A hire firm lends radio-controlled planes by the hour at grass flying fields. Its customers can already fly but do not own a plane, and they land hard. The firm needs an electric flying wing with a pusher propeller that one person can launch by hand and land without a runway.

The planes travel on van shelves. They fly all season with whichever charged battery and radio receiver comes next from the firm's stock, so both must fit without ballast or soldering. The transmitters already mix the controls. Parts that wear or break should be changed at the firm's bench with hand tools. This is a cheap product: a plane earns little per hour and may be written off after a season. It is delivered assembled, without the battery.

| Need | Target or limit |
|---|---|
| Yearly volume | 150 |
| Span | 1 m |
| Shelf space, width × depth | 1,100 × 620 mm |
| Mass without battery | at most 480 g |
| Battery | 3 cells, 11.1 V, 2,200 mAh, 105 × 34 × 25 mm, 185 g, XT60 plug |
| Receiver | 35 × 21 × 12 mm, 3 channels, plugs at 2.54 mm pitch |
| Electrical power | at most 310 W |
| Static thrust the airframe must bear | 11 N |
| Thrust in use | at least 1.2 times flying weight |
| Slowest flying speed | at most 9 m/s |
| Control surface throw | 15° each way, up to 30 m/s |
| Play in the control linkage, at the surface | at most 1° |
| Turns | up to 10 g |
| Flying time | at least 5 minutes |
| Duty | 300 flights and grass landings a season |
| Weather | dry, 5 to 40 °C, full sun |

# The design

**What the brief loads**

The wing comes out at 418 g. With the 185 g pack it flies at 0.60 kg, or 5.9 N. A 10 g turn therefore asks for 59 N of lift. At 30 m/s the dynamic pressure is 0.5 × 1.2 × 30² = 540 Pa.

**Plan and balance**

1. **Sweep.** The leading edge sweeps 36.4°, which puts the tips far enough aft for fins and elevons to work. At 45° the tips would move 131 mm further aft and the 554 mm length would become 685 mm, too deep for the shelf. At 25° the fins would sit 135 mm further forward and steady the plane less.

2. **Area.** Span and chord give 0.23 m². With a lift coefficient of 0.8, the slowest speed is √(2 × 5.9 / (1.2 × 0.23 × 0.8)) = 7.3 m/s, which suits a hand launch.

3. **Propeller in a notch.** Placed behind an unbroken trailing edge, the disc would sit about 50 mm further aft. The 70 g of motor and propeller would then move the balance back 70 × 50 / 600 = 6 mm. The estimated margin is only 11 mm (balance 215 mm behind the nose, neutral point 226). So the disc turns in a 204 mm notch, with 13 mm beside each blade tip.

**A light wing that lands on itself**

4. **Cores.** Two solid foam halves, 36 mm thick at the root and 15 mm at the tip, are cut from expanded polystyrene of 25 kg/m³ at 43 g each. Foam of 50 kg/m³ would add 86 g and bring the wing to 504 g, over the limit.

5. **Spars and skin.** A carbon strip 6 mm high, 2 mm thick and 510 mm long crosses the root. Half the lift acts about 226 mm out, so the moment is 29.6 N × 0.226 m = 6.7 N m. The strip alone would see 6,700 / 12 mm³ = 560 MPa, where pultruded carbon bears 1,000 or more. Outboard of it, two 2 mm glass fibre rods and a 0.05 mm PET skin stiffen the foam. Skin, tapes, fins and the ABS parts set in the foam are white. Black ones would reach about 40 + 0.9 × 1,000 / 20 = 85 °C in full sun, and the foam bears about 80; white ones take up about 0.3 of the sun and reach 40 + 0.3 × 1,000 / 20 = 55 °C.

6. **Landing.** Wheels would add mass and catch in grass. On flat ground the wing rests on the front of its belly and on the rounded heels of the fins, 31 mm below it. In grass the rest of the belly film slides too, with three gussets under the motor mount that reach 7.5 mm below the belly. A single central fin would give the tips no skids.

**Drive**

7. **Motor and propeller.** A 2212 outrunner of 2,200 rpm/V turns a 7 × 3 inch propeller directly. Unlimited, it would draw about 28 A for 11 N and ask 0.115 N m, but the motor's steady rating is 0.09 N m. The 40 A controller is therefore set to 80% output: an estimated 22 A, 16,800 rpm, 0.09 N m and 8.6 N. Leads, plugs and mount are sized for the unlimited case.

8. **Motor mount.** Foam cannot hold screws, so an ABS firewall carries four M3 inserts. A 204 mm cross bar spreads the thrust over about 1,800 mm² of foam: 11 / 1,800 = 6 kPa. If the bar took all the thrust, it would see under 20 MPa beside the firewall. It is printed with its layers along the bar. Epoxy would make it part of the wing for good, so the fins' hot melt holds it. The bar's slit takes thrust and landing drag; the hot melt has to keep motor and propeller, 0.07 kg × 98 m/s² = 7 N in a 10 g turn, from pulling the mount down.

**Controls**

9. **Elevon load.** With its half of the hinge gap, each elevon is 393 × 37 mm. Full dynamic pressure on it gives 7.9 N at about 17 mm, or 0.135 N m. I take 0.15 N m with the hinge's stiffness.

10. **Servo.** The horn's eye stands 30 mm above the hinge, but the rod meets the swept hinge at an angle, which leaves a lever of 25.5 mm. The rod carries 150 / 25.5 = 5.9 N, and the 15 mm servo arm needs 0.09 N m. A 9 g metal-geared servo gives 0.1 N m rated and 0.2 at stall. Its 45° each way turns the elevon about 25°.

11. **Rod and play.** The 1.8 mm steel rod buckles at about 24 N. Servo stall gives 13 N in mid-travel and 19 N at full travel, where the arm's lever is shortest. A 1.5 mm rod would buckle at 12 N. Clearances of 0.1 mm at the arm and 0.25 mm at the horn give 0.35 / 25.5 = 0.8° of play.

12. **Hinge.** Two layers of tape replace pins and bearings. They span a 2 mm gap, and a bevel under the elevon clears its downward travel.

**Battery and electronics**

13. **Pack.** It lies across the wing in a 120 × 38 mm bay, so sliding sideways does not move the balance fore and aft. An ABS floor plate spreads the 18 N of a 10 g turn, and a strap passes under the plate.

14. **Equipment bay.** Controller and receiver sit on hook-and-loop pads under a vented hatch held by four magnet pairs. Servo leads run through 9 mm tunnels that pass their plugs. Motor leads join in bullet plugs above the skin; battery leads leave through an oval hole.

**Making 150 a year**

- Cores: routed from both sides, with the servo tunnels drilled. Moulds would have to be paid for by only 300 halves.
- Elevons: cedar, routed in one set-up.
- Belly film, fins, battery floor: cut flat from PET film, polypropylene and ABS sheet.
- Motor mount, hatch, hatch frame, servo seats: printed in ABS, which stands the heat of full sun better than PLA.
- Horns and keepers: sintered nylon.
- Pushrods: bent stainless wire.
- Covering and tapes: laid from the roll and trimmed by knife.

**Assembly and service**

1. Glue the cores together; add spars and motor mount.
2. Lay the belly film, then the covering, which wraps the nose and laps over it.
3. Glue in the hatch frame and the battery floor with its strap.
4. Tape on the elevons.
5. Screw each servo to its seat, feed its plug through the tunnel and glue in the set.
6. Hook rods into horns, glue the horns through the elevons, and clamp the rods at neutral.
7. Screw on the motor; fit electronics, hatch and plugs.
8. Glue and tape the fins; fit the propeller last.

Propeller, motor, controller and receiver come off without cutting. Motor mount, fins and servo seats are held by hot melt that alcohol releases; a fin's two tapes are cut and renewed, as are those of an elevon, which changes with its horn. The mount comes out downward, once the motor is off and the belly film over its bar is cut; a new strip of film closes the cut.

**Check against the brief**

| Target | Verdict |
|---|---|
| 150 a year | met; no moulds |
| Span 1 m | met |
| Shelf | met; 1,000 × 554 mm |
| Mass | met by estimate, 418 g; to be weighed |
| Battery, receiver | met: bays of 120 × 38 and 94 × 90 mm, and plugs for both; balance without ballast to be tested |
| 310 W | met by estimate with the 80% limit set; 22 A × 12.6 V = 277 W |
| 11 N on airframe | foam met: 6 kPa of about 100; cross bar not shown: its 20 MPa must be set against the warm, fatigued strength of printed ABS, and the bar thickened if need be; whole mount to be tested |
| Thrust ratio | 8.6 / 5.9 = 1.46 on a fresh pack, estimated; to be tested |
| Slowest speed | 7.3 m/s calculated; to be tested |
| 15° at 30 m/s | met by estimate, barely: full servo travel turns the elevon about 25° at the horn, and twist leaves about 25 − 9 = 16° at the outer end; to be tested |
| Linkage play | not shown: rod, arm and horn take 0.8° at neutral, 0.9° at full throw, which leaves 0.1° for the servo's gears; their play is to be tested, and the horn's eye tightened if the sum passes 1° |
| 10 g | spar met by calculation; whole wing to be tested |
| 5 minutes | to be tested; 80% of the pack at 20 A lasts 5.3 minutes |
| 300 landings | to be tested |
| Weather | met by estimate for the foam: the white skin reaches about 55 °C in full sun, and the foam bears about 80; the rest to be tested |
| Launch by hand | missed: the propeller can cut the hand that throws |
| Bench repair | met for propeller, motor, electronics, servos, fins, elevons and motor mount; the mount's hold beside a warm motor to be tested |
| Low cost | not costed |

Still open:

- The propeller reaches 80 mm below the belly and can strike the ground. It is a wear part; the pilot must cut the throttle before landing, but a stopped blade can still point down. A folding propeller has to be tried, or the firm asked whether it will bear the breakage.
- Each elevon is driven near its inner end. At full load the wood alone could twist about 9° at the outer end. Full servo travel makes up for that with only about 1° to spare. If tests show less than 15° there, the elevon needs a stiffer section, or its horn further out.
- Only 5 mm of foam lies under the electronics, and 2.9 mm where the glass fibre rods cross below. If landing tests crack it, the bay needs a floor plate.
- The 80% limit must be set on every controller, or the motor runs above its steady rating. Even at 80% the estimate only equals that rating, so the motor's heat has to be tested.
- There is no fuse; unplugging the battery is the only isolation. The firm has yet to be asked about that.

To be done next. The model below doesn't have this yet, and it holds up the release:

The propeller turns close behind the hand that throws the wing, and can cut it: put a throw sensor into the throttle lead, to hold the motor off until the wing has left the hand. The sensor and its place in the equipment bay have to be chosen, and its delay and its reset after landing have to be tested; it adds some grams and cost.

design.py (build123d, millimetres) builds the pieces and their assembly, and ends with product, the parts list, where each made piece names the folder of its shop programs. Its other words: bodies: what moves as one, the first standing still; joins: how the copies of a body hold; joints: a tree, each at 0 in the pose drawn; loops: pins that close a linkage; cables: drawn only; order: each copy with the way it comes from, and how far; show: about six seconds of the product at work; slings: cloth or cord fast to two bodies; in_place: wound, tied or threaded where it sits; carries: the load of its use; yearly: how many are made in a year; spec: the ratings, loads, sizes and flows of such a product; drives: what moves each axis; tools: tool points with their payload; balances: it walks, flies, swims or balances. Part 1 of 2:

FILE: design.py
"""Flying wing: 1 m span, two elevons, one pusher propeller. As sold, without its battery.

Sizes are in the wing's frame: x toward the left tip, y aft from the nose, z up from the flat underside.
"""

import functools
import math

from build123d import *


# Plan
SPAN = 1000
FIN_T = 1.5
TIP_X = SPAN / 2 - FIN_T
NOSE_SWEEP = 36.4
HINGE_SWEEP = 21.4
HINGE_ROOT_Y = 291  # where the hinge line meets the centreline
HINGE_GAP = 2
NOTCH_X, NOTCH_Y = 102, 306  # the propeller's notch
MOTOR_NOTCH_X = 20.5
CORNER_R = 1.6  # inside corners of the plan

# Section: 11% at the root, flat underneath, reflexed, with 1.1 degrees of washout
NOSE_Z = (8, 3)  # root, tip
CROWN = (30, 11.5)
TAIL_Z = 5
LAND = 14  # the flat ahead of the hinge line, for the tape
BACK = [(0, 0), (0, 0.42), (0.12, 1.12), (0.42, 1.4), (0.66, 0.9), (0.85, 0.14), (1, 0)]  # shares of chord and crown
BELLY = [(0, 1), (0, 0.45), (0.025, 0.08), (0.075, 0)]  # shares of chord and nose height

# Covering. It wraps the nose and laps aft over the belly film, so that no raw edge faces the air or the ground
FILM_T, ADHESIVE_T = 0.05, 0.1  # the adhesive's bed takes up the foam's grain on the curved faces
FILM_SETBACK, COVER_LAP = 3, 12  # the belly film's front edge behind the curve of the nose, and the lap on it

# Battery bay, for a 105 x 34 x 25 pack
PACK_BAY_W, PACK_BAY_L, PACK_BAY_Y, PACK_BAY_R = 120, 38, 99, 3.5
PACK_FLOOR_Z = 10
FLOOR_W, FLOOR_L, FLOOR_T, FLOOR_Y = 117, 30, 1, 101
STRAP_W, STRAP_T, STRAP_H = 22, 1.2, 29
STRAP_GROOVE_W, STRAP_GROOVE_H = 30, 1.8  # the strap slides through it

# Equipment bay and hatch
BAY_Y = 179
FRAME_W, FRAME_L, FRAME_R, FRAME_WALL = 96, 92, 5.5, 1
POST_D, POST_BORE = 8, 3.5  # under the magnets
BAY_FLOOR_Z, LEDGE_Z = 5, 14
GLUE_GAP, LEAD_IN = 0.2, 0.3
HATCH_W, HATCH_L, HATCH_T, HATCH_Z, HATCH_TILT = 100, 96, 1.6, 31, 7.5
VENTS, VENT_X, VENT_Y, VENT_PITCH, VENT_L, VENT_W, VENT_ANGLE = 6, 32, -30.5, 12, 21.5, 2.5, 31
SLOT_X, SLOT_Y, SLOT_L = 16, -1.5, 20
PHASE_HOLE_D, PHASE_HOLE_Y = 19, 26.5
SUPPLY_HOLE_W, SUPPLY_HOLE_L, SUPPLY_HOLE_Y = 32, 13, -23
MAGNET_D, MAGNET_T, MAGNET_X, MAGNET_Y = 5, 2, 42.2, 40.4  # one pair in each corner, so that the hatch holds either way round
BOSS_ROOT_D, BOSS_TIP_D, RIM_LEAD_W, RIM_LEAD_H = 9, 6.4, 0.5, 1  # cones and rim catch a hatch that is laid 2 aside

# Spars, in slits of the underside
SPAR_L, SPAR_H, SPAR_T, SPAR_Y = 510, 6, 2, 236
SPAR_SLIT_W, SPAR_SLIT_DEPTH = 2.5, 8.5
ROD_SPAR_D, ROD_SPAR_L, ROD_SPAR_START, ROD_SPAR_SWEEP = 2, 540, (8, 150), 28.5
ROD_SLIT_W, ROD_SLIT_DEPTH = 2.5, 2.1

# Motor mount
FIREWALL_Y, THRUST_Z = 276, 9
FIREWALL_W, FIREWALL_H, FIREWALL_T, FIREWALL_R = 37, 33, 5, 4.5
BAR_L, BAR_T = 204, 3.5
FOOT_L, FOOT_T, GUSSET_T, GUSSET_PITCH = 34, 2, 2.4, 6.5
CROSS_PCD, CROSS_T, CROSS_HUB_D = 34, 2.5, 14
AIR_WAY_D, AIR_WAY_SILL, CLIP_ROOM_D = 22, -2, 9  # through the firewall
INSERT_D, INSERT_L = 4, 4

# Motor, a 2212 outrunner; heights from its mounting face
MOTOR_R, BASE_H, CAN_Z, CAN_L, CAN_WALL, MOTOR_L = 13.75, 4, 4.5, 15, 1, 27.5
MOTOR_HOLES = [(8, 0), (-8, 0), (0, 9.5), (0, -9.5)]  # M3, 16 and 19 apart
STATOR_R, STATOR_Z, STATOR_L, TEETH, TOOTH_W, POLES = 11, 6.5, 12, 12, 1.8, 14
TUBE_R, SHAFT_D, SHAFT_L = 5, 3.17, 38
BEARING_D, BEARING_W, BEARING_ZS = 7.94, 3.5, (1, 15)  # R2-5ZZ
SET_SCREW_Z = 25.8

# Propeller, 7 x 3 inches, on an M5 collet adapter
PROP_D = 178
PROP_PITCH = 76
HUB_D, HUB_L, HUB_Z = 13, 10, 37
BLADE = [(4.5, 9, 6, 46), (13, 13.5, 4, 40), (25, 19, 2.8, None), (42, 21, 2.2, None), (60, 18.5, 1.7, None), (76, 13, 1.2, None), (85, 8, 0.9, None), (PROP_D / 2, 3, 0.6, None)]  # radius, chord, thickness, angle at the root
COLLET_Z, STUD_D, STUD_END, SPINNER_L = 28.5, 5, 53, 11.5

# Servos, 9 g class; heights from the underside of the lugs
SERVO_X, SERVO_Y, LUG_Z = 112, 176.5, 28.5
CASE_W, CASE_L, CASE_DEPTH, CASE_TOP, GEAR_TOP = 12, 23, 18.5, 4, 10
LUG_L, LUG_T, LUG_HOLES, OUTPUT_OFFSET = 32, 2.2, 28, 6
SPLINE_D, SPLINE_TEETH, SPLINE_TOP = 4.8, 20, 14
ARM_R, ARM_T, ARM_TOP, ARM_ANGLE, SERVO_TRAVEL = 15, 1.6, 15.5, 14, 45
SEAT_L, SEAT_T, SEAT_R, SEAT_RAIL, SEAT_PLAY, SEAT_PILOT_D = 39, 7.8, 3.2, 2, 0.3, 1.7
POCKET_W, POCKET_L, POCKET_Z = 14, 36, 9.5
TUNNEL_D, TUNNEL_X, TUNNEL_Y, TUNNEL_Z = 9, 43, 163.5, 14.5  # for the servo's lead and plug
STOPPER_D, STOPPER_H, STOPPER_PLAY, STOPPER_HOLE_Z = 6, 6.4, 0.2, 2.2
ARM_HOLE_D = 2.1  # for the stopper's 2 mm pin

# Elevons, hinges and linkage
ELEVON_CHORD, ELEVON_END_X = 37, 495
ELEVON_T, ELEVON_NOSE_T, ELEVON_TAIL_T = 4, 1, 1.5
TAPE_W, TAPE_T, TAPE_R = 25, 0.05, 0.2  # the tape's film, without its adhesive
UNDER_TAPE_L, UNDER_TAPE_LAP = 418, 13
HORN_X, HORN_Y, HORN_W, HORN_L, HORN_PEAK, HORN_BASE_T, HORN_RIB_W = 170, 380, 19, 10, 2, 2, 11
EYE_Y, EYE_R, BLADE_T = 364, 3.2, 2
EYE_H = 30  # the elevon turns 0.6 degrees for each of the servo
EYE_D, EYE_MOUTH_R = 2.05, 0.9  # rounded like a chain's link, so that the rod's crank can rock as the swept hinge turns
PEG_D, PEG_L, PEG_PITCH, PEG_HOLE_D, KEEPER_T, KEEPER_HOLE_D = 2.3, 4.3, 12, 2.5, 1.5, 2.7
WIRE_D, WIRE_BEND_R, WIRE_NOSE, WIRE_SET, WIRE_CRANK, WIRE_TAIL = 1.8, 1.8, 11, 14, 5.2, 6

# Fin outline (y, z)
FIN = [(367, 0), (500, -32), (554, -26), (535, 21), (538, 69), (470, 61.5), (367, 6)]
HEEL_R = 50  # the heel is a landing skid
TENON_L, TENON_H = 16, 5  # the core's tip enters the fin, under the front tape
FIN_TAPE_W, FIN_TAPE_LAP, FIN_TAPE_Y, FIN_SLIT_W = 19, 20, 402, 2  # two tapes back the glue, each through two slits
REAR_TAPE_W, REAR_TAPE_LAP, REAR_TAPE_Y = 9, 10, 477  # on the flat ahead of the hinge

# Electronics
PAD_T = 1.5
ESC_L, ESC_W, ESC_H, ESC_Y, SLEEVE_T = 68, 25, 10, 177, 0.4
ESC_BOARD_L, ESC_BOARD_W, ESC_BOARD_T, ESC_BOARD_Z, ESC_BOARD_X = 54, 24.2, 1.6, 3.8, -3
FET_T, CAPACITOR_D = 1.2, 8
PHASE_PAD_X, PHASE_PAD_PITCH, SUPPLY_PAD_X, SUPPLY_PAD_PITCH, PAD_H = -26, 6, 20, 17, 0.3
RX_L, RX_W, RX_H, RX_X, RX_Y, RX_WALL = 35, 21, 12, -18, 146, 1
AERIAL_D, AERIAL_L, AERIAL_X, AERIAL_Z = 4, 28, -22, 27
PIN_PITCH, PIN_D, PIN_L, PLUG_L, PLUG_DEPTH = 2.54, 0.8, 5.5, 14, 7

# Leads and plugs
PHASE_D, MOTOR_LEAD_D, SUPPLY_D, SERVO_CORE_D, COAX_D = 3, 2, 3.4, 1.1, 1
XT60_W, XT60_T, XT60_L, XT60_PITCH, XT60_CUP = 15.8, 8.2, 16, 7.2, 4
SHRINK_L, SHRINK_T, XT60_CUP_D = 12, 0.5, 4.2
XT60_AT, XT60_WAY = (-10.5, 136, 56), (-0.15, -0.7, 0.7)
BULLET_D, BULLET_L, BULLET_GAP = 4.6, 15, 1
BULLET_AT, BULLET_WAY = (31.5, 245, 27.5), (0.16, -0.97, 0.16)

BOTTOM = (Align.CENTER, Align.CENTER, Align.MIN)
TOP = (Align.CENTER, Align.CENTER, Align.MAX)
SIDES = (1, -1)  # left, right


def sin(angle):
    return math.sin(math.radians(angle))


def cos(angle):
    return math.cos(math.radians(angle))


def tan(angle):
    return math.tan(math.radians(angle))


def hinge_y(x):
    return HINGE_ROOT_Y + x * tan(HINGE_SWEEP)


def tail_y(x):
    """The core's rear face, half the hinge gap ahead of the hinge line."""
    return hinge_y(x) - HINGE_GAP / 2 / cos(HINGE_SWEEP)


def aerofoil(x, grow=0):
    """Control points (y, z) of the back and the belly at x, each from the nose aft. With grow, of a skin so thick on them."""
    nose_y = x * tan(NOSE_SWEEP) - grow
    chord = hinge_y(x) - LAND - nose_y
    nose_z, crown = (root + (tip - root) * x / TIP_X for root, tip in (NOSE_Z, CROWN))
    back = [(nose_y + u * chord, nose_z + (TAIL_Z - nose_z) * u + crown * w + grow * (k > 0)) for k, (u, w) in enumerate(BACK)]
    return back, [(nose_y + u * chord, nose_z * w - grow * (k > 0)) for k, (u, w) in enumerate(BELLY)]


def film_y(x):
    """The belly film's front edge."""
    return aerofoil(x)[1][-1][0] + FILM_SETBACK


def on_curve(points, t):
    n = len(points) - 1
    return tuple(sum(math.comb(n, i) * t**i * (1 - t) ** (n - i) * p[k] for i, p in enumerate(points)) for k in (0, 1))


def back_share(x, y):
    """How far along the back's curve this place of the plan lies."""
    back, low, high = aerofoil(x)[0], 0, 1
    for _ in range(30):
        t = (low + high) / 2
        low, high = (t, high) if on_curve(back, t)[0] < y else (low, t)
    return t


def skin_z(x, y):
    return on_curve(aerofoil(x)[0], back_share(x, y))[1]


def turned(*outline):
    """The half section of a round piece, from (radius, z)."""
    with BuildSketch(Plane.XZ) as half:
        Polygon(*outline, align=None)
    return half.sketch


def rims(part, d):
    """The round edges of that diameter."""
    return part.edges().filter_by(GeomType.CIRCLE).filter_by(lambda edge: abs(2 * edge.radius - d) < 1e-3)


# Sizes that follow from those above
PACK_GROOVE_Z = PACK_FLOOR_Z - STRAP_GROOVE_H
MAGNET_SPOTS = [(side * MAGNET_X, end * MAGNET_Y) for end in SIDES for side in SIDES]
SEAT_Z = LUG_Z - SEAT_T
SEAT_W = (POCKET_W + CASE_W) / 2 + SEAT_PLAY + SEAT_RAIL
SEAT_OFFSET = (SEAT_W - POCKET_W) / 2  # of its middle, outboard of the servo's
OUTPUT_Y = SERVO_Y - OUTPUT_OFFSET
BAR_SLIT_Y, BAR_SLIT_W = FIREWALL_Y - BAR_T / 2, BAR_T + GLUE_GAP
FIREWALL_FRONT = FIREWALL_Y - FIREWALL_T - GLUE_GAP / 2
FOOT_RECESS = ((0, FIREWALL_Y - FOOT_L / 2 - GLUE_GAP), 2 * MOTOR_NOTCH_X - 1, FOOT_L, CORNER_R)  # middle, width, length, corner
HINGE_L = (ELEVON_END_X - NOTCH_X) / cos(HINGE_SWEEP)
ELEVON_W = ELEVON_CHORD * cos(HINGE_SWEEP)  # from the hinge line, square to it
BEVEL_FOOT = HINGE_GAP / 2 + ELEVON_T - ELEVON_NOSE_T
ELEVON_TAPER = math.degrees(math.atan((ELEVON_T - ELEVON_TAIL_T) / (ELEVON_W - BEVEL_FOOT)))
STOPPER = Vector(SERVO_X + ARM_R * cos(ARM_ANGLE), OUTPUT_Y - ARM_R * sin(ARM_ANGLE), LUG_Z + ARM_TOP + STOPPER_PLAY)
EYE = Vector(HORN_X, EYE_Y, TAIL_Z + EYE_H)
ROD_RUN = Vector(EYE.X - STOPPER.X, EYE.Y - STOPPER.Y)
ROD_ANGLE = math.degrees(math.atan2(ROD_RUN.X, ROD_RUN.Y) - math.asin(WIRE_CRANK / 2 / ROD_RUN.length))
HORN_BASE = [(-HORN_W / 2, -HORN_L / 2), (HORN_W / 2, -HORN_L / 2), (HORN_W / 2, HORN_L / 2), (0, HORN_L / 2 + HORN_PEAK), (-HORN_W / 2, HORN_L / 2)]
CROSS_HOLES = [(CROSS_PCD / 2 * cos(a), CROSS_PCD / 2 * sin(a)) for a in (45, 135, 225, 315)]


def on_elevon(x, y):
    """A place of the left wing's plan, along and behind the hinge line from the elevon's inner end."""
    dx, dy = x - NOTCH_X, y - hinge_y(NOTCH_X)
    return dx * cos(HINGE_SWEEP) + dy * sin(HINGE_SWEEP), dy * cos(HINGE_SWEEP) - dx * sin(HINGE_SWEEP)


PEG_HOLES = [on_elevon(HORN_X + side * PEG_PITCH / 2, HORN_Y) for side in SIDES]


# ---------------------------------------------------------------- airframe


def tail_cut():
    """What the plan loses behind the core: the motor's notch, the propeller's notch and the elevon's place."""
    far = hinge_y(TIP_X) + 20
    with BuildSketch() as cut:
        Polygon((-5, FIREWALL_FRONT), (MOTOR_NOTCH_X, FIREWALL_FRONT), (MOTOR_NOTCH_X, NOTCH_Y), (NOTCH_X, NOTCH_Y), (NOTCH_X, tail_y(NOTCH_X)), (TIP_X + 5, tail_y(TIP_X + 5)), (TIP_X + 5, far), (-5, far), align=None)
        fillet([v for v in cut.vertices() if (round(v.X, 1), round(v.Y, 1)) in ((NOTCH_X, NOTCH_Y), (MOTOR_NOTCH_X, round(FIREWALL_FRONT, 1)))], CORNER_R)
        with Locations((BAR_L / 4, BAR_SLIT_Y)):
            SlotCenterToCenter(BAR_L / 2, BAR_SLIT_W)
    return cut.sketch


def plan_end(x):
    """A little behind the core."""
    return max(hinge_y(x), NOTCH_Y) + 5


@functools.cache
def make_left_core():
    with BuildPart() as core:
        for x in (0, TIP_X):
            back, belly = aerofoil(x)
            end = plan_end(x)
            with BuildSketch(Plane.YZ.offset(x)):
                with BuildLine():
                    Bezier(*back)
                    Polyline(back[-1], (end, TAIL_Z), (end, -5), (belly[-1][0], -5), belly[-1])
                    Bezier(*belly[::-1])
                make_face()
        loft(ruled=True)
        split(bisect_by=Plane.XY)
        extrude(tail_cut(), amount=50, both=True, mode=Mode.SUBTRACT)
        # Tenon for the fin
        with Locations((SPAN / 2 - FIN_T / 2, FIN_TAPE_Y)):
            Box(FIN_T, TENON_L, TENON_H, align=BOTTOM)
        # Bays and pockets, from above: floor, middle, width, length, corner
        for z, middle, width, length, corner in core_pockets():
            with BuildSketch(Plane.XY.offset(z)):
                with Locations(middle):
                    RectangleRounded(width, length, corner)
            extrude(amount=40, mode=Mode.SUBTRACT)
        # Tunnel from the bay to the servo's pocket
        with BuildSketch(Plane.YZ.offset(TUNNEL_X)):
            with Locations((TUNNEL_Y, TUNNEL_Z)):
                Circle(TUNNEL_D / 2)
        extrude(amount=SERVO_X - TUNNEL_X, mode=Mode.SUBTRACT)
        # Underside: slits for the spars, recess for the mount's foot
        with BuildSketch():
            with Locations((0, SPAR_Y)):
                SlotCenterToCenter(SPAR_L + 1, SPAR_SLIT_W)
        extrude(amount=SPAR_SLIT_DEPTH, both=True, mode=Mode.SUBTRACT)
        with BuildSketch():
            with Locations(Pos(*ROD_SPAR_START) * Rot(0, 0, ROD_SPAR_SWEEP) * Pos(ROD_SPAR_L / 2, 0)):
                SlotCenterToCenter(ROD_SPAR_L + 1, ROD_SLIT_W)
        extrude(amount=ROD_SLIT_DEPTH, both=True, mode=Mode.SUBTRACT)
        with BuildSketch():
            with Locations(FOOT_RECESS[0]):
                RectangleRounded(*FOOT_RECESS[1:])
        extrude(amount=FOOT_T, both=True, mode=Mode.SUBTRACT)
    return core.part


def core_pockets():
    inside = -2 * FRAME_WALL
    return [
        (PACK_FLOOR_Z, (0, PACK_BAY_Y), PACK_BAY_W, PACK_BAY_L, PACK_BAY_R),
        (PACK_GROOVE_Z, (0, PACK_BAY_Y), STRAP_GROOVE_W, PACK_BAY_L - GLUE_GAP, PACK_BAY_R),
        (LEDGE_Z, (0, BAY_Y), FRAME_W + 2 * GLUE_GAP, FRAME_L + 2 * GLUE_GAP, FRAME_R + GLUE_GAP),
        (BAY_FLOOR_Z, (0, BAY_Y), FRAME_W + inside, FRAME_L + inside, FRAME_R - FRAME_WALL),
        (SEAT_Z, (SERVO_X + SEAT_OFFSET, SERVO_Y), SEAT_W + 2 * GLUE_GAP, SEAT_L + 2 * GLUE_GAP, SEAT_R + GLUE_GAP),
        (POCKET_Z, (SERVO_X, SERVO_Y), POCKET_W, POCKET_L, SEAT_R),
    ]


def make_right_core():
    return mirror(make_left_core(), Plane.YZ)


def make_cross_spar():
    with BuildPart() as spar:
        Box(SPAR_L, SPAR_T, SPAR_H, align=TOP)
    return spar.part


def make_swept_spar():
    with BuildPart() as spar:
        with BuildSketch(Plane.YZ):
            Circle(ROD_SPAR_D / 2)
        extrude(amount=ROD_SPAR_L)
    return spar.part


def make_belly_film():
    # One sheet across the root joint and over the spars, round the mount's foot
    foot = FIREWALL_Y - FOOT_L - GLUE_GAP
    half = [(0, film_y(0)), (TIP_X, film_y(TIP_X)), (TIP_X, tail_y(TIP_X)), (NOTCH_X, tail_y(NOTCH_X)), (NOTCH_X, NOTCH_Y), (MOTOR_NOTCH_X, NOTCH_Y), (MOTOR_NOTCH_X, foot)]
    with BuildPart() as film:
        with BuildSketch():
            Polygon(*half, *[(-x, y) for x, y in half[:0:-1]], align=None)
        extrude(amount=FILM_T)
    return film.part


def make_covering():
    # The stressed skin: laid from the roll over the back and round the nose, and trimmed on the wing. Its lap at the root is drawn flush
    with BuildPart() as covering:
        for x in (-TIP_X, 0, TIP_X):
            end, edge = plan_end(abs(x)), film_y(abs(x))
            with BuildSketch(Plane.YZ.offset(x)):
                with BuildLine():
                    for grow in (0, FILM_T):
                        back, belly = aerofoil(abs(x), ADHESIVE_T + grow)
                        Polyline((end, TAIL_Z + grow), (back[-1][0] + ADHESIVE_T, TAIL_Z + grow), back[-1])
                        Bezier(*back)
                        Bezier(*belly)
                        Polyline(belly[-1], (edge, -FILM_T - grow), (edge + COVER_LAP, -FILM_T - grow))
                    Line((end, TAIL_Z), (end, TAIL_Z + FILM_T))
                    Line((edge + COVER_LAP, -FILM_T), (edge + COVER_LAP, -2 * FILM_T))
                make_face()
        loft(ruled=True)
        with BuildSketch():
            add(tail_cut())
            for _, middle, width, length, corner in core_pockets():
                with Locations(middle):
                    RectangleRounded(width, length, corner)
            mirror(about=Plane.YZ)
        extrude(amount=50, mode=Mode.SUBTRACT)
    return covering.part


def round_fin(lap, under, top, fall=0):
    """The middle of a tape's section (outboard of the tip, z): from under the wing, round the fin, onto the wing's back."""
    half = TAPE_T / 2
    return [(-lap, under - half), (FIN_T + half, under - half), (FIN_T + half, top + half - (FIN_T + half) * fall), (-lap, top + half + lap * fall)]


def fin_tape_line():
    fall = (skin_z(TIP_X - FIN_TAPE_LAP, FIN_TAPE_Y - 7) - skin_z(TIP_X, FIN_TAPE_Y + 5)) / FIN_TAPE_LAP
    top = max(skin_z(TIP_X - u, FIN_TAPE_Y + v) - u * fall for u in range(0, FIN_TAPE_LAP + 1, 2) for v in range(-9, 10))
    return round_fin(FIN_TAPE_LAP, -FILM_T, top + ADHESIVE_T + FILM_T, fall)


def rear_fin_tape_line():
    return round_fin(REAR_TAPE_LAP, -FILM_T - TAPE_T, TAIL_Z + FILM_T + TAPE_T)


def make_fin():
    """Lies flat: x is the wing's y, and y its z."""
    with BuildPart() as fin:
        with BuildSketch() as outline:
            Polygon(*FIN, align=None)
            fillet(outline.vertices().sort_by(Axis.Y)[1:], 1.5)
            fillet(outline.vertices().sort_by(Axis.Y)[0], HEEL_R)
            with Locations((FIN_TAPE_Y, TENON_H / 2)):
                Rectangle(TENON_L + 2 * GLUE_GAP, TENON_H + 2 * GLUE_GAP, mode=Mode.SUBTRACT)
            for y, width, (_, (_, low), (_, high), _) in ((FIN_TAPE_Y, FIN_TAPE_W, fin_tape_line()), (REAR_TAPE_Y, REAR_TAPE_W, rear_fin_tape_line())):
                with Locations((y, low - FIN_SLIT_W / 2 + TAPE_R), (y, high + FIN_SLIT_W / 2 - TAPE_R)):
                    RectangleRounded(width + 2, FIN_SLIT_W, 0.5, mode=Mode.SUBTRACT)
        extrude(amount=FIN_T)
    return fin.part


def folded_tape(line, length):
    with BuildPart() as tape:
        with BuildSketch(Plane.YZ):
            with BuildLine():
                FilletPolyline(*line, radius=TAPE_R + TAPE_T / 2)
            trace(line_width=TAPE_T)
        extrude(amount=length / 2, both=True)
    return tape.part


def make_fin_tape():
    return folded_tape(fin_tape_line(), FIN_TAPE_W)


def make_rear_fin_tape():
    return folded_tape(rear_fin_tape_line(), REAR_TAPE_W)


def make_motor_mount():
    """Origin on the thrust line, in the firewall's rear face."""
    with BuildPart() as mount:
        # Cross bar, level with the wing's back
        with BuildSketch(Plane.XZ):
            with BuildLine():
                ridge = Spline(*[(x, skin_z(x, BAR_SLIT_Y) + 0.4 - THRUST_Z) for x in (0, BAR_L / 6, BAR_L / 3, BAR_L / 2)])
                Polyline(ridge @ 1, (BAR_L / 2, -THRUST_Z), (0, -THRUST_Z), ridge @ 0)
            make_face()
            mirror(about=Plane.YZ)
        extrude(amount=BAR_T)
        with BuildSketch(Plane.XZ):
            RectangleRounded(FIREWALL_W, FIREWALL_H, FIREWALL_R)
        extrude(amount=FIREWALL_T)
        # Foot under the wing, and three gussets that are also its skid
        with Locations((0, -FOOT_L / 2, -THRUST_Z)):
            Box(FIREWALL_W, FOOT_L, FOOT_T, align=BOTTOM)
        for k in (-1, 0, 1):
            with BuildSketch(Plane.YZ.offset(k * GUSSET_PITCH)):
                Polygon((-FOOT_L, -THRUST_Z), (-FIREWALL_T, -FIREWALL_H / 2), (-FIREWALL_T, -THRUST_Z), align=None)
            extrude(amount=GUSSET_T / 2, both=True)
        # The air way feeds the motor's base from over the wing's back, and keeps the cross plate's hub off the plastic
        with BuildSketch(Plane.XZ):
            Circle(AIR_WAY_D / 2)
            split(bisect_by=Plane.ZX.offset(AIR_WAY_SILL))
            Circle(CLIP_ROOM_D / 2)
            with Locations(*CROSS_HOLES):
                Circle(INSERT_D / 2)
        extrude(amount=FIREWALL_T, mode=Mode.SUBTRACT)
        chamfer(rims(mount, INSERT_D).group_by(Axis.Y)[-1], LEAD_IN)
    return mount.part


def make_hatch():
    """Origin in the middle of its underside."""
    with BuildPart() as hatch:
        with BuildSketch():
            RectangleRounded(HATCH_W, HATCH_L, 1.5)
            for side in SIDES:
                with Locations(*[(side * VENT_X, VENT_Y + k * VENT_PITCH) for k in range(VENTS)]):
                    SlotOverall(VENT_L, VENT_W, rotation=side * VENT_ANGLE, mode=Mode.SUBTRACT)
                with Locations((side * SLOT_X, SLOT_Y)):
                    Rectangle(VENT_W, SLOT_L, mode=Mode.SUBTRACT)
            with Locations((0, PHASE_HOLE_Y)):
                Circle(PHASE_HOLE_D / 2, mode=Mode.SUBTRACT)
            with Locations((0, SUPPLY_HOLE_Y)):
                SlotOverall(SUPPLY_HOLE_W, SUPPLY_HOLE_L, mode=Mode.SUBTRACT)
        extrude(amount=HATCH_T)
        # The leads' two holes have no sharp edge
        chamfer([edge for face in hatch.faces().filter_by(Plane.XY) for wire in face.inner_wires().sort_by(SortBy.LENGTH)[-2:] for edge in wire.edges()], 0.5)
        # Cones that hold the magnets and lead the hatch into its frame
        with Locations(*MAGNET_SPOTS):
            Cone(BOSS_TIP_D / 2, BOSS_ROOT_D / 2, MAGNET_T, align=TOP)
            Cylinder((MAGNET_D + GLUE_GAP) / 2, MAGNET_T, align=TOP, mode=Mode.SUBTRACT)
        chamfer(rims(hatch, MAGNET_D + GLUE_GAP).group_by(Axis.Z)[0], LEAD_IN)
    return hatch.part


def make_hatch_frame():
    # Lines the bay and carries the hatch. Origin in the middle of its foot
    rim = Plane(Pos(0, 0, HATCH_Z - LEDGE_Z) * Rot(-HATCH_TILT, 0, 0))
    seat = rim.offset(-MAGNET_T)
    with BuildPart() as frame:
        with BuildSketch():
            for x, y, _ in (seat.from_local_coords(spot) for spot in MAGNET_SPOTS):
                with Locations(Pos(x, y) * Rot(0, 0, math.degrees(math.atan2(y, x)))):
                    SlotCenterPoint((POST_D / 2, 0), (0, 0), POST_D)
                    Circle(POST_BORE / 2, mode=Mode.SUBTRACT)
            RectangleRounded(FRAME_W - FRAME_WALL, FRAME_L - FRAME_WALL, FRAME_R - FRAME_WALL / 2, mode=Mode.INTERSECT)
        extrude(amount=30)
        split(bisect_by=seat, keep=Keep.BOTTOM)
        with BuildSketch():
            RectangleRounded(FRAME_W, FRAME_L, FRAME_R)
            RectangleRounded(FRAME_W - 2 * FRAME_WALL, FRAME_L - 2 * FRAME_WALL, FRAME_R - FRAME_WALL, mode=Mode.SUBTRACT)
        extrude(amount=30)
        split(bisect_by=rim, keep=Keep.BOTTOM)
        top = frame.faces().filter_by(rim).sort_by(Axis(rim.origin, rim.z_dir))[-1]
        chamfer(top.inner_wires()[0].edges(), RIM_LEAD_W, RIM_LEAD_H, reference=top)
        with BuildSketch(seat):
            with Locations(*MAGNET_SPOTS):
                Circle((MAGNET_D + GLUE_GAP) / 2)
        extrude(amount=-MAGNET_T, mode=Mode.SUBTRACT)
        chamfer(rims(frame, MAGNET_D + GLUE_GAP).group_by(Axis(seat.origin, seat.z_dir), tol_digits=2)[-1], LEAD_IN)
        # Pointed arches over the servo tunnels
        with BuildSketch(Plane.YZ):
            with Locations((TUNNEL_Y - BAY_Y, TUNNEL_Z - LEDGE_Z)):
                RegularPolygon(TUNNEL_D / 2, 4, major_radius=False)
        extrude(amount=FRAME_W, both=True, mode=Mode.SUBTRACT)
    return frame.part


def make_battery_floor():
    with BuildPart() as floor:
        with BuildSketch():
            RectangleRounded(FLOOR_W, FLOOR_L, 3)
        extrude(amount=FLOOR_T)
    return floor.part


def make_battery_strap():
    """Closed, at the size of the pack; it runs under the floor plate. Origin under its middle."""
    length = PACK_BAY_L - 2 * GLUE_GAP
    with BuildPart() as strap:
        with BuildSketch(Plane.YZ):
            with Locations((0, STRAP_H / 2)):
                RectangleRounded(length, STRAP_H, 2 * STRAP_T)
                RectangleRounded(length - 2 * STRAP_T, STRAP_H - 2 * STRAP_T, STRAP_T, mode=Mode.SUBTRACT)
            with Locations((-1, STRAP_H + STRAP_T / 2)):
                Rectangle(length - 8, STRAP_T)  # the lapped end
        extrude(amount=STRAP_W / 2, both=True)
    return strap.part


def make_servo_seat():
    # Takes the servo's two screws. Open on one side, it slides on between the lugs and the lead, and the two go into the wing together.
    # Origin in its top, in the middle of the servo's case
    with BuildPart() as seat:
        with BuildSketch():
            with Locations((SEAT_OFFSET, 0)):
                RectangleRounded(SEAT_W, SEAT_L, SEAT_R)
            with Locations((CASE_W / 2 + SEAT_PLAY, 0)):
                Rectangle(SEAT_W, CASE_L + 2 * SEAT_PLAY, align=(Align.MAX, Align.CENTER), mode=Mode.SUBTRACT)
            with GridLocations(0, LUG_HOLES, 1, 2):
                Circle(SEAT_PILOT_D / 2, mode=Mode.SUBTRACT)
        extrude(amount=-SEAT_T)
        chamfer(seat.edges().filter_by(Axis.Z).group_by(Axis.X)[0].sort_by_distance((0, 0, 0))[:2], 2 * LEAD_IN)
        chamfer([*seat.faces().sort_by(Axis.Z)[0].outer_wire().edges(), *rims(seat, SEAT_PILOT_D).group_by(Axis.Z)[-1]], LEAD_IN)
    return seat.part


# ---------------------------------------------------------------- elevons and linkage


def swept_strip(start, end, front, back):
    """Corners of a strip along the hinge line whose ends lie in the line of flight."""
    return [(u + n * tan(HINGE_SWEEP), n) for u, n in ((start, front), (end, front), (end, back), (start, back))]


@functools.cache
def make_left_elevon():
    nose = HINGE_GAP / 2
    with BuildPart() as elevon:
        with BuildSketch(Plane.YZ):
            Polygon((nose, 0), (nose, -ELEVON_NOSE_T), (BEVEL_FOOT, -ELEVON_T), (ELEVON_W, -ELEVON_TAIL_T), (ELEVON_W, 0), align=None)
        extrude(amount=HINGE_L + ELEVON_W)
        with BuildSketch():
            Polygon(*swept_strip(0, HINGE_L, 0, ELEVON_W + 1), align=None)
            with Locations(*PEG_HOLES):
                Circle(PEG_HOLE_D / 2, mode=Mode.SUBTRACT)
        extrude(amount=2 * ELEVON_T, both=True, mode=Mode.INTERSECT)
    return elevon.part


def make_right_elevon():
    return mirror(make_left_elevon(), Plane.YZ)


@functools.cache
def make_left_elevon_film():
    # Laid from the roll round the trailing edge, and cut away where the horn and its keeper are glued
    inside, outside = ([(HINGE_GAP / 2, t), (ELEVON_W + t, t), (ELEVON_W + t, -ELEVON_TAIL_T - t), (BEVEL_FOOT, -ELEVON_T - t)] for t in (0, FILM_T))
    with BuildPart() as film:
        with BuildSketch(Plane.YZ):
            Polygon(*inside, *outside[::-1], align=None)
        extrude(amount=HINGE_L + ELEVON_W, dir=(1, 0, 0))
        with BuildSketch():
            Polygon(*swept_strip(0, HINGE_L, 0, ELEVON_W + 1), align=None)
            Polygon(*[on_elevon(HORN_X + x, HORN_Y + y) for x, y in HORN_BASE], align=None, mode=Mode.SUBTRACT)
        extrude(amount=2 * ELEVON_T, both=True, mode=Mode.INTERSECT)
    return film.part


def make_right_elevon_film():
    return mirror(make_left_elevon_film(), Plane.YZ)


TAPE_OUTLINE = swept_strip(1 - HINGE_L / 2, HINGE_L / 2 - 1, -TAPE_W / 2, TAPE_W / 2)


def make_hinge_tape():
    with BuildPart() as tape:
        with BuildSketch():
            Polygon(*TAPE_OUTLINE, align=None)
        extrude(amount=TAPE_T)
    return tape.part


def under_tape_line():
    """The middle of the lower tape's section (behind the hinge line, above the top): under the core, up its rear face, along the upper tape, down the bevel."""
    half, nose = TAPE_T / 2, HINGE_GAP / 2
    lift = half * math.sqrt(2)
    under, top = -TAIL_Z - FILM_T - half, FILM_T - half
    gap = [(half - nose, under), (half - nose, top), (nose - half, top), (nose - half, half - lift - ELEVON_NOSE_T)]
    return [(-nose - UNDER_TAPE_LAP, under), *gap, (BEVEL_FOOT - lift, -ELEVON_T)]


def make_under_tape():
    # The hinge's second strip. It is wiped on over both edges while the elevon, still without its horn, lies folded back on the wing.
    # It sticks to the first in the gap, so that the two bend as one
    return folded_tape(under_tape_line(), UNDER_TAPE_L)


def make_horn():
    """Origin under the middle of its base."""
    eye = (EYE_Y - HORN_Y, EYE_H)
    root = Vector(0, 0, HORN_BASE_T / 2)
    lean = Vector(0, *eye) - root
    with BuildPart() as horn:
        with BuildSketch():
            Polygon(*HORN_BASE, align=None)
        extrude(amount=HORN_BASE_T)
        with BuildSketch(Plane.YZ):
            with BuildLine():
                nose = CenterArc(eye, EYE_R, 45, 160)
                Polyline(nose @ 1, (-HORN_L / 2, HORN_BASE_T), (HORN_L / 2 + 1, HORN_BASE_T), nose @ 0)
            make_face()
        extrude(amount=BLADE_T / 2, both=True)
        # Side ribs, leaning with the blade
        with BuildSketch(Plane(root, x_dir=(1, 0, 0), z_dir=Vector(1, 0, 0).cross(lean))):
            Polygon((-HORN_RIB_W / 2, 0), (HORN_RIB_W / 2, 0), (0, lean.length), align=None)
        extrude(amount=BLADE_T / 2, both=True)
        with Locations((0, *eye)):
            Cylinder(EYE_D / 2, BLADE_T, rotation=(0, 90, 0), mode=Mode.SUBTRACT)
        fillet(rims(horn, EYE_D), EYE_MOUTH_R)
        # Pegs through the elevon
        with GridLocations(PEG_PITCH, 0, 2, 1):
            Cylinder(PEG_D / 2, PEG_L, align=TOP)
        chamfer(horn.edges().group_by(Axis.Z)[0], LEAD_IN)
    return horn.part


def make_horn_keeper():
    # Backing plate, glued to the pegs under the elevon
    with BuildPart() as keeper:
        with BuildSketch():
            RectangleRounded(HORN_W, HORN_L, 2)
            with GridLocations(PEG_PITCH, 0, 2, 1):
                Circle(KEEPER_HOLE_D / 2, mode=Mode.SUBTRACT)
        extrude(amount=KEEPER_T)
        chamfer(rims(keeper, KEEPER_HOLE_D).group_by(Axis.Z)[-1], LEAD_IN)
    return keeper.part


def pushrod_corners(side):
    """From the rod's nose, level through the stopper, down to the horn and through its Z-bend; origin in the stopper.
    The crank is square to the rod, so that its side play in the eye doesn't move the elevon."""
    aft = Vector(sin(ROD_ANGLE), cos(ROD_ANGLE), 0)
    eye, crank = EYE - STOPPER - Vector(0, 0, STOPPER_HOLE_Z), Vector(aft.Y, -aft.X, 0) * WIRE_CRANK / 2
    fall = (eye - crank - aft * WIRE_SET).normalized()
    corners = [aft * -WIRE_NOSE, aft * WIRE_SET, eye - crank, eye + crank, eye + crank + fall * WIRE_TAIL]
    return [Vector(side * p.X, p.Y, p.Z) for p in corners]


def pushrod(side):
    corners = pushrod_corners(side)
    with BuildPart() as rod:
        with BuildLine() as path:
            for start, middle, end in bends_of(corners, WIRE_BEND_R):
                ThreePointArc(start[0], middle[0], end[0])
            ends = [corners[0], *(p[0] for bend in bends_of(corners, WIRE_BEND_R) for p in bend[::2]), corners[-1]]
            for start, end in zip(ends[::2], ends[1::2]):
                Line(start, end)
        with BuildSketch(Plane(corners[0], z_dir=corners[1] - corners[0])):
            Circle(WIRE_D / 2)
        sweep(path=path.wire())
    return rod.part


def bends_of(corners, radius):
    """Start, middle and end, each with its direction, of the arc that rounds each inner corner."""
    bends = []
    for before, corner, after in zip(corners, corners[1:], corners[2:]):
        into, out = (corner - before).normalized(), (after - corner).normalized()
        half = into.get_angle(out) / 2
        middle = corner + (out - into).normalized() * (radius / cos(half) - radius)
        bends.append([(corner - into * radius * tan(half), into), (middle, (into + out).normalized()), (corner + out * radius * tan(half), out)])
    return bends


def make_left_pushrod():
    return pushrod(1)


def make_right_pushrod():
    return pushrod(-1)


def make_rod_stopper():
    """Origin at its shoulder; the cross hole lies along y."""
    shank = ARM_T + 2 * STOPPER_PLAY
    with BuildPart() as stopper:
        revolve(turned((0, -shank - 2.8), (1, -shank - 2.8), (1, 0), (2, 0), (STOPPER_D / 2, 0.6), (STOPPER_D / 2, STOPPER_H), (1.5, STOPPER_H), (1.5, STOPPER_HOLE_Z), (0, STOPPER_HOLE_Z)), Axis.Z)
        with Locations((0, 0, STOPPER_HOLE_Z + 0.1)):
            Cylinder(WIRE_D / 2 + 0.1, STOPPER_D, rotation=(90, 0, 0), mode=Mode.SUBTRACT)
    return stopper.part


# ---------------------------------------------------------------- servos


def spline_section():
    with BuildSketch() as section:
        Polygon(*[((SPLINE_D / 2 - 0.25 * (k % 2)) * cos(k * 180 / SPLINE_TEETH), (SPLINE_D / 2 - 0.25 * (k % 2)) * sin(k * 180 / SPLINE_TEETH)) for k in range(2 * SPLINE_TEETH)], align=None)
    return section.sketch


def make_servo_case():
    """Holds motor, four spur stages, potentiometer and H-bridge board. Origin on the output axis, under the lugs."""
    with BuildPart() as case:
        with BuildSketch(Plane.XY.offset(-CASE_DEPTH)):
            with Locations((0, OUTPUT_OFFSET)):
                RectangleRounded(CASE_W, CASE_L, 1)
        extrude(amount=CASE_DEPTH + CASE_TOP)
        with BuildSketch():
            with Locations((0, OUTPUT_OFFSET)):
                RectangleRounded(CASE_W, LUG_L, 1)
                with GridLocations(0, LUG_HOLES, 1, 2):
                    Circle(1.15, mode=Mode.SUBTRACT)
        extrude(amount=LUG_T)
        with BuildSketch(Plane.XY.offset(CASE_TOP)):
            Circle(CASE_L / 2 - OUTPUT_OFFSET - 0.1)
            with Locations((0, 6)):
                Circle(2.8)
        extrude(amount=GEAR_TOP - CASE_TOP)
        chamfer(case.edges().group_by(Axis.Z)[-1], 0.5)
        Cylinder(SPLINE_D / 2 + 0.03, GEAR_TOP, align=BOTTOM, mode=Mode.SUBTRACT)
    return case.part


def make_servo_output():
    with BuildPart() as output:
        Cylinder(SPLINE_D / 2, GEAR_TOP + 0.5, align=BOTTOM)
        extrude(spline_section(), amount=SPLINE_TOP, dir=(0, 0, 1))
        with Locations((0, 0, SPLINE_TOP)):
            Cylinder(1.25, 5, align=TOP, mode=Mode.SUBTRACT)
    return output.part


def make_servo_arm():
    """Origin at the top of the spline; the arm points along x."""
    top = ARM_TOP - SPLINE_TOP
    with BuildPart() as arm:
        with BuildSketch(Plane.XY.offset(top)):
            with BuildLine():
                tip = CenterArc((ARM_R, 0), 2.4, -86, 172)
                Polyline(tip @ 1, (0, 3.3), (0, -3.3), tip @ 0)
            make_face()
            with Locations((ARM_R, 0)):
                Circle(ARM_HOLE_D / 2, mode=Mode.SUBTRACT)
            with Locations((8, 0), (11, 0)):
                Circle(0.6, mode=Mode.SUBTRACT)
        extrude(amount=-ARM_T)
        with Locations((0, 0, top)):
            Cylinder(3.6, ARM_TOP - GEAR_TOP - 0.7, align=TOP)
            Cylinder(1.35, top, align=TOP, mode=Mode.SUBTRACT)
        extrude(spline_section(), amount=4, dir=(0, 0, -1), mode=Mode.SUBTRACT)
    return arm.part


# ---------------------------------------------------------------- motor and propeller; z is the shaft, from the motor's mounting face


def make_cross_plate():
    with BuildPart() as plate:
        with BuildSketch():
            Circle(CROSS_HUB_D / 2)
            for angle in (0, 90):
                SlotCenterToCenter(CROSS_PCD, 8, rotation=angle)
            Circle(4, mode=Mode.SUBTRACT)
            with PolarLocations(CROSS_PCD / 2, 4):
                Circle(1.6, mode=Mode.SUBTRACT)
        extrude(amount=-CROSS_T)
        with Locations(*[Pos(x, y, -CROSS_T) * Rot(180, 0, 0) for x, y in MOTOR_HOLES]):
            CounterSinkHole(1.6, 3.36, counter_sink_angle=90)
    return plate.part


def make_motor_base():
    seat, (low, high) = BEARING_D / 2, BEARING_ZS
    with BuildPart() as base:
        revolve(turned((seat, 0), (12, 0), (MOTOR_R, 3), (MOTOR_R, BASE_H), (TUBE_R, BASE_H), (TUBE_R, high + BEARING_W), (seat, high + BEARING_W), (seat, high), (seat - 0.6, high), (seat - 0.6, low + BEARING_W), (seat, low + BEARING_W)), Axis.Z)
        with BuildSketch():
            with Locations(*MOTOR_HOLES):
                Circle(1.5)
            with PolarLocations(9, 4, 45):
                SlotOverall(6, 3.6, rotation=90)  # air ways
        extrude(amount=BASE_H, mode=Mode.SUBTRACT)
    return base.part


def make_motor_stator():
    # Lamination stack
    with BuildPart() as stator:
        with BuildSketch(Plane.XY.offset(STATOR_Z)):
            Circle(STATOR_R)
            Circle(STATOR_R - 0.8, mode=Mode.SUBTRACT)
            with PolarLocations(STATOR_R, TEETH, 180 / TEETH):
                Rectangle(3, 1.4, mode=Mode.SUBTRACT)
            with PolarLocations(8, TEETH):
                Rectangle(5, TOOTH_W)
            Circle(TUBE_R + 1.2)
            Circle(TUBE_R, mode=Mode.SUBTRACT)
        extrude(amount=STATOR_L)
    return stator.part


def make_motor_winding():
    # Twelve coils and the ring that links them
    with BuildPart() as winding:
        for k in range(TEETH):
            with BuildSketch(Plane.YZ.rotated((0, 0, k * 360 / TEETH)).offset(6.8)):
                with Locations((0, STATOR_Z + STATOR_L / 2)):
                    RectangleRounded(TOOTH_W + 1.6, STATOR_L + 2.2, 1.2)
                    Rectangle(TOOTH_W, STATOR_L, mode=Mode.SUBTRACT)
            extrude(amount=3.1)
        with BuildSketch(Plane.XY.offset(STATOR_Z - 1.5)):
            Circle(8.2)
            Circle(7.2, mode=Mode.SUBTRACT)
        extrude(amount=0.8)
    return winding.part


def ring(bore, outside, height):
    with BuildPart() as part:
        with BuildSketch():
            Circle(outside / 2)
            Circle(bore / 2, mode=Mode.SUBTRACT)
        extrude(amount=height)
    return part.part


def make_bearing_outer_ring():
    return ring(5.1, BEARING_D, BEARING_W)


def make_bearing_inner_ring():
    return ring(SHAFT_D, 5, BEARING_W)


def make_motor_can():
    return ring(2 * (MOTOR_R - CAN_WALL), 2 * MOTOR_R, CAN_L)


def make_motor_magnet():
    # One of the bell's fourteen poles
    with BuildPart() as magnet:
        with BuildSketch(Plane.XZ):
            Polygon((STATOR_R + 0.25, 0), (MOTOR_R - CAN_WALL, 0), (MOTOR_R - CAN_WALL, STATOR_L), (STATOR_R + 0.25, STATOR_L), align=None)
        revolve(axis=Axis.Z, revolution_arc=0.8 * 360 / POLES)
    return magnet.part


def make_motor_cap():
    rim, inner, bore, foot = CAN_Z + CAN_L, MOTOR_R - CAN_WALL, SHAFT_D / 2, BEARING_ZS[1] + BEARING_W
    with BuildPart() as cap:
        revolve(turned((bore, foot), (2.4, foot), (2.4, rim + 3), (5, rim + 3), (inner - 1.5, rim + 0.6), (inner - 1.5, rim - 0.8), (inner, rim - 0.8), (inner, rim), (MOTOR_R, rim), (MOTOR_R, rim + 1), (7.5, rim + 4.6), (4.6, rim + 4.6), (4.6, MOTOR_L), (bore, MOTOR_L)), Axis.Z)
        with BuildSketch(Plane.XY.offset(rim)):
            with PolarLocations(8.6, 5, 36):
                Circle(2.4)  # air ways
        extrude(amount=6, mode=Mode.SUBTRACT)
        with BuildSketch(Plane.YZ):
            with Locations((0, SET_SCREW_Z)):
                Circle(1.25)
        extrude(amount=5, mode=Mode.SUBTRACT)
    return cap.part


def make_motor_shaft():
    r, groove = SHAFT_D / 2, BEARING_ZS[0]
    with BuildPart() as shaft:
        revolve(turned((0, -0.6), (r, -0.6), (r, groove - 0.65), (1.15, groove - 0.65), (1.15, groove), (r, groove), (r, SHAFT_L - 0.3), (r - 0.3, SHAFT_L), (0, SHAFT_L)), Axis.Z)
    return shaft.part


def make_shaft_clip():
    with BuildPart() as clip:
        with BuildSketch():
            Circle(3)
            Circle(1.15, mode=Mode.SUBTRACT)
            Polygon((0, -0.97), (3, -1.4), (3, 1.4), (0, 0.97), align=None, mode=Mode.SUBTRACT)
        extrude(amount=0.6)
    return clip.part


def make_set_screw():
    with BuildPart() as screw:
        revolve(turned((0, -3), (0.75, -3), (1.25, -2.5), (1.25, 0), (0, 0)), Axis.Z)
        with BuildSketch():
            RegularPolygon(0.65, 6, major_radius=False)
        extrude(amount=-1.2, mode=Mode.SUBTRACT)
    return screw.part


def make_collet():
    """Its slit cone grips the shaft as the spinner nut draws it into the drive washer."""
    with BuildPart() as collet:
        revolve(turned((SHAFT_D / 2, COLLET_Z), (3.4, COLLET_Z), (STUD_D / 2, HUB_Z - 1), (STUD_D / 2, STUD_END), (0, STUD_END), (0, SHAFT_L + 0.5), (SHAFT_D / 2, SHAFT_L + 0.5)), Axis.Z)
        with Locations((0, 0, COLLET_Z)):
            for angle in (0, 90):
                Box(8, 0.5, 7, rotation=(0, 0, angle), align=BOTTOM, mode=Mode.SUBTRACT)
    return collet.part


def make_drive_washer():
    mouth = 3.4 - (3.4 - STUD_D / 2) / (HUB_Z - 1 - COLLET_Z)
    with BuildPart() as washer:
        revolve(turned((mouth, COLLET_Z + 1), (4.2, COLLET_Z + 1), (4.6, HUB_Z - 3), (6, HUB_Z - 1.5), (6, HUB_Z), (STUD_D / 2 + 0.05, HUB_Z), (STUD_D / 2 + 0.05, HUB_Z - 1.4)), Axis.Z)
    return washer.part


def make_propeller():
    """Origin in the middle of its hub; the blades' rounded backs face the nose, which is -z. A pusher's hand, so that running tightens the nut."""
    with BuildPart() as blade:
        for radius, chord, thickness, angle in BLADE:
            angle = angle or math.degrees(math.atan(PROP_PITCH / (2 * math.pi * radius)))
            with BuildSketch(Plane((radius, 0, 0), x_dir=(0, -cos(angle), sin(angle)), z_dir=(-1, 0, 0))):
                with BuildLine():
                    front, rear = (-0.45 * chord, 0), (0.55 * chord, 0)
                    Bezier(front, (front[0], -0.9 * thickness), (0, -1.1 * thickness), rear)
                    Bezier(rear, (0, 0.25 * thickness), (front[0], 0.4 * thickness), front)
                make_face()
        loft()
    with BuildPart() as propeller:
        Cylinder(HUB_D / 2, HUB_L)
        with PolarLocations(0, 2):
            add(blade.part)
        Cylinder(STUD_D / 2 + 0.03, HUB_L, mode=Mode.SUBTRACT)
    return propeller.part


def make_spinner_nut():
    with BuildPart() as nut:
        with BuildSketch(Plane.XZ):
            with BuildLine():
                dome = Bezier((5.5, 2), (5.5, 7), (3, SPINNER_L), (0, SPINNER_L))
                Polyline(dome @ 1, (0, 6.8), (STUD_D / 2, 6.8), (STUD_D / 2, 0), (5.5, 0), dome @ 0)
            make_face()
        revolve(axis=Axis.Z)
        with Locations((0, 0, 8.4)):
            Cylinder(1, 12, rotation=(0, 90, 0), mode=Mode.SUBTRACT)  # for a tommy bar
    return nut.part


# ---------------------------------------------------------------- electronics

BOARD_TOP = ESC_BOARD_Z + ESC_BOARD_T
FET_SPOTS = [(ESC_BOARD_X + 11 * i - 1, 7.5 * j) for i in (-1, 0, 1) for j in (-0.6, 0.6)]


def make_controller_sleeve():
    """The controller's parts share an origin, under the middle of the sleeve; the battery end is +x."""
    with BuildPart() as sleeve:
        with BuildSketch(Plane.YZ):
            with Locations((0, ESC_H / 2)):
                RectangleRounded(ESC_W, ESC_H, 2.5)
                RectangleRounded(ESC_W - 2 * SLEEVE_T, ESC_H - 2 * SLEEVE_T, 2.5 - SLEEVE_T, mode=Mode.SUBTRACT)
        extrude(amount=ESC_L / 2 - 4, both=True)
    return sleeve.part


def make_controller_board():
    with BuildPart() as board:
        with Locations((ESC_BOARD_X, 0, ESC_BOARD_Z)):
            Box(ESC_BOARD_L, ESC_BOARD_W, ESC_BOARD_T, align=BOTTOM)
        # Solder pads for the phases and the supply
        with Locations(*[(PHASE_PAD_X, k * PHASE_PAD_PITCH, BOARD_TOP) for k in (-1, 0, 1)], *[(SUPPLY_PAD_X, side * SUPPLY_PAD_PITCH / 2, BOARD_TOP) for side in SIDES]):
            Box(6, 4.5, PAD_H, align=BOTTOM)
        # Underneath: processor, gate driver, and the 5 V regulator with its choke
        for x, y, length, width, height in ((-14, 0, 7, 7, 1.2), (-3, 5, 6.5, 4.4, 1.1), (4, -5, 5, 4, 1.6), (12, 3, 7, 7, ESC_BOARD_Z - SLEEVE_T)):
            with Locations((x, y, ESC_BOARD_Z)):
                Box(length, width, height, align=TOP)
    return board.part


def make_controller_transistor():
    with BuildPart() as transistor:
        Box(6, 5, FET_T, align=BOTTOM)
    return transistor.part


def make_controller_heat_spreader():
    height = ESC_H - SLEEVE_T - BOARD_TOP - FET_T
    with BuildPart() as spreader:
        Box(34, 19, height, align=BOTTOM)
        with Locations((0, 0, height)):
            with GridLocations(0, 3.6, 1, 5):
                Box(34, 2.2, height - 1.2, align=TOP, mode=Mode.SUBTRACT)
    return spreader.part

def make_controller_capacitor():
    with BuildPart() as capacitor:
        Cylinder(CAPACITOR_D / 2, ESC_L / 2 - ESC_BOARD_X - ESC_BOARD_L / 2, align=BOTTOM)
        fillet(capacitor.edges().sort_by(Axis.Z)[-1], 0.6)
    return capacitor.part


def make_receiver_case():
    """Origin under its middle; the sockets open toward +x."""
    with BuildPart() as case:
        Box(RX_L, RX_W, RX_H, align=BOTTOM)
        fillet(case.edges().filter_by(Axis.Z), 1.5)
        with Locations((-PLUG_DEPTH / 2 - 0.5, 0, RX_H / 2)):
            Box(RX_L - PLUG_DEPTH - 1 - 2 * RX_WALL, RX_W - 2 * RX_WALL, RX_H - 2 * RX_WALL, mode=Mode.SUBTRACT)
        with Locations((RX_L / 2, 0, RX_H / 2)):
            Box(2 * PLUG_DEPTH, 3 * PIN_PITCH + 0.2, 3 * PIN_PITCH + 0.4, mode=Mode.SUBTRACT)
        with BuildSketch(Plane.YZ.offset(RX_L / 2 - PLUG_DEPTH)):
            with Locations((0, RX_H / 2)):
                with GridLocations(PIN_PITCH, PIN_PITCH, 3, 3):
                    Circle(PIN_D / 2)
        extrude(amount=PIN_L)
        with Locations((-8, 6, RX_H)):
            Cylinder(1.2, 2 * RX_WALL, align=TOP, mode=Mode.SUBTRACT)  # the bind button's hole
    return case.part


def make_receiver_board():
    with BuildPart() as board:
        Box(RX_L - PLUG_DEPTH - 1 - 2 * RX_WALL, RX_W - 2 * RX_WALL, 1.2, align=BOTTOM)
        # Radio, processor, crystal and bind button
        for x, y, length, width, height in ((-6, -3, 5, 5, 1), (4, -2, 6.5, 4.4, 1.1), (3, 5, 3.2, 2.5, 0.8), (-4, 6, 4, 3, 2.5)):
            with Locations((x, y, 1.2)):
                Box(length, width, height, align=BOTTOM)
    return board.part


def make_receiver_aerial():
    """Sleeve dipole at the end of the receiver's coaxial lead."""
    with BuildPart() as aerial:
        revolve(turned((0, 0), (AERIAL_D / 2, 0), (AERIAL_D / 2, AERIAL_L - 3), (COAX_D / 2, AERIAL_L), (COAX_D / 2, 2 * AERIAL_L), (0, 2 * AERIAL_L)), Axis.Z)
    return aerial.part


def make_servo_plug():
    """Three poles at 2.54, with a keying chamfer; its nose is at x = 0."""
    with BuildPart() as plug:
        Box(PLUG_L, PIN_PITCH - 0.1, 3 * PIN_PITCH + 0.2, align=(Align.MIN, Align.CENTER, Align.CENTER))
        chamfer(plug.edges().filter_by(Axis.X).group_by(Axis.Y)[0], 0.6)
        with BuildSketch(Plane.YZ):
            with GridLocations(0, PIN_PITCH, 1, 3):
                Circle(PIN_D / 2 - 0.01)
        extrude(amount=PIN_L + 0.5, mode=Mode.SUBTRACT)
    return plug.part


def pad(length, width):
    with BuildPart() as part:
        Box(length, width, PAD_T, align=BOTTOM)
    return part.part


def make_controller_pad():
    return pad(50, 20)


def make_receiver_pad():
    return pad(30, 20)


def make_battery_plug():
    """XT60, male: plus at the square end (-x), minus at the bevelled end. Origin in its rear face; the mouth is +z."""
    with BuildPart() as plug:
        for z, inset, length, mode in ((0, 0, XT60_L, Mode.ADD), (XT60_L / 2, 0.8, XT60_L / 2, Mode.SUBTRACT)):
            with BuildSketch(Plane.XY.offset(z)) as section:
                Rectangle(XT60_W - 2 * inset, XT60_T - 2 * inset)
                chamfer(section.vertices().group_by(Axis.X)[-1], 2.6 - inset / 2)
            extrude(amount=length, mode=mode)
        with GridLocations(XT60_PITCH, 0, 2, 1):
            Cylinder(1.75, XT60_L, align=BOTTOM, mode=Mode.SUBTRACT)
        # Finger grips
        with Locations((-1, 0, 4)):
            with GridLocations(0, XT60_T, 1, 2):
                Box(9, 0.8, 4.5, mode=Mode.SUBTRACT)
    return plug.part


def make_battery_pin():
    with BuildPart() as pin:
        revolve(turned((0, -XT60_CUP), (XT60_CUP_D / 2, -XT60_CUP), (XT60_CUP_D / 2, 0), (1.75, 0), (1.75, XT60_L - 2), (1.2, XT60_L - 1.2), (0, XT60_L - 1.2)), Axis.Z)
    return pin.part


def make_pin_sleeve():
    """Heat-shrink over a solder cup, from the plug's rear face onto the lead."""
    inside = [(XT60_CUP_D / 2, 0), (XT60_CUP_D / 2, -XT60_CUP), (SUPPLY_D / 2, -XT60_CUP - 2), (SUPPLY_D / 2, -SHRINK_L)]
    with BuildPart() as sleeve:
        revolve(turned(*inside, *[(r + SHRINK_T, z) for r, z in inside[::-1]]), Axis.Z)
    return sleeve.part


def make_bullet_plug():
    """3.5 mm, in its sleeve. Origin between plug and socket."""
    end = -BULLET_L - BULLET_GAP / 2
    with BuildPart() as plug:
        revolve(turned((0, end), (1.5, end), (BULLET_D / 2, end + 4), (BULLET_D / 2, -BULLET_GAP / 2), (1.75, -BULLET_GAP / 2), (1.75, 6), (0, 6)), Axis.Z)
    return plug.part


def make_bullet_socket():
    end = BULLET_L + BULLET_GAP / 2
    with BuildPart() as socket:
        revolve(turned((0, 6), (1.75, 6), (1.75, BULLET_GAP / 2), (BULLET_D / 2, BULLET_GAP / 2), (BULLET_D / 2, end - 3), (1.9, end), (0, end)), Axis.Z)
    return socket.part


# ---------------------------------------------------------------- standard parts


def pan_screw(d, length, head_d, head_h, point=0.3):
    with BuildPart() as screw:
        revolve(turned((0, -length), (d / 2 - min(point, 0.9), -length), (d / 2, point - length), (d / 2, 0), (head_d / 2, 0), (head_d / 2, head_h), (0, head_h)), Axis.Z)
        fillet(screw.edges().filter_by(GeomType.CIRCLE).sort_by(Axis.Z)[-1], 0.5 * head_h)
        with Locations((0, 0, head_h)):
            for angle in (0, 90):
                Box(0.55 * head_d, 0.2 * d, 0.55 * head_h, rotation=(0, 0, angle), align=TOP, mode=Mode.SUBTRACT)
    return screw.part


def make_mount_screw():
    return pan_screw(3, 6, 5.6, 2.4)


def make_stopper_screw():
    return pan_screw(3, 4, 5.6, 2.4)


def make_arm_screw():
    return pan_screw(2.5, 5, 5, 2.1)


def make_servo_screw():
    return pan_screw(2.2, 9.5, 4.2, 1.8, point=1.7)


def make_motor_screw():
    with BuildPart() as screw:
        revolve(turned((0, -6), (1.2, -6), (1.5, -5.7), (1.5, -1.86), (3.36, 0), (0, 0)), Axis.Z)
        with BuildSketch():
            RegularPolygon(1, 6, major_radius=False)
        extrude(amount=-1.3, mode=Mode.SUBTRACT)
    return screw.part


def make_stopper_nut():
    with BuildPart() as nut:
        with BuildSketch():
            RegularPolygon(2, 6, major_radius=False)
        extrude(amount=1.6)
        Cylinder(1.9, 2.2, align=BOTTOM)
        Cylinder(1, 2.2, align=BOTTOM, mode=Mode.SUBTRACT)
    return nut.part


def make_insert():
    with BuildPart() as insert:
        Cylinder(INSERT_D / 2, INSERT_L, align=TOP)
        Cylinder(1.5, INSERT_L, align=TOP, mode=Mode.SUBTRACT)
    return insert.part
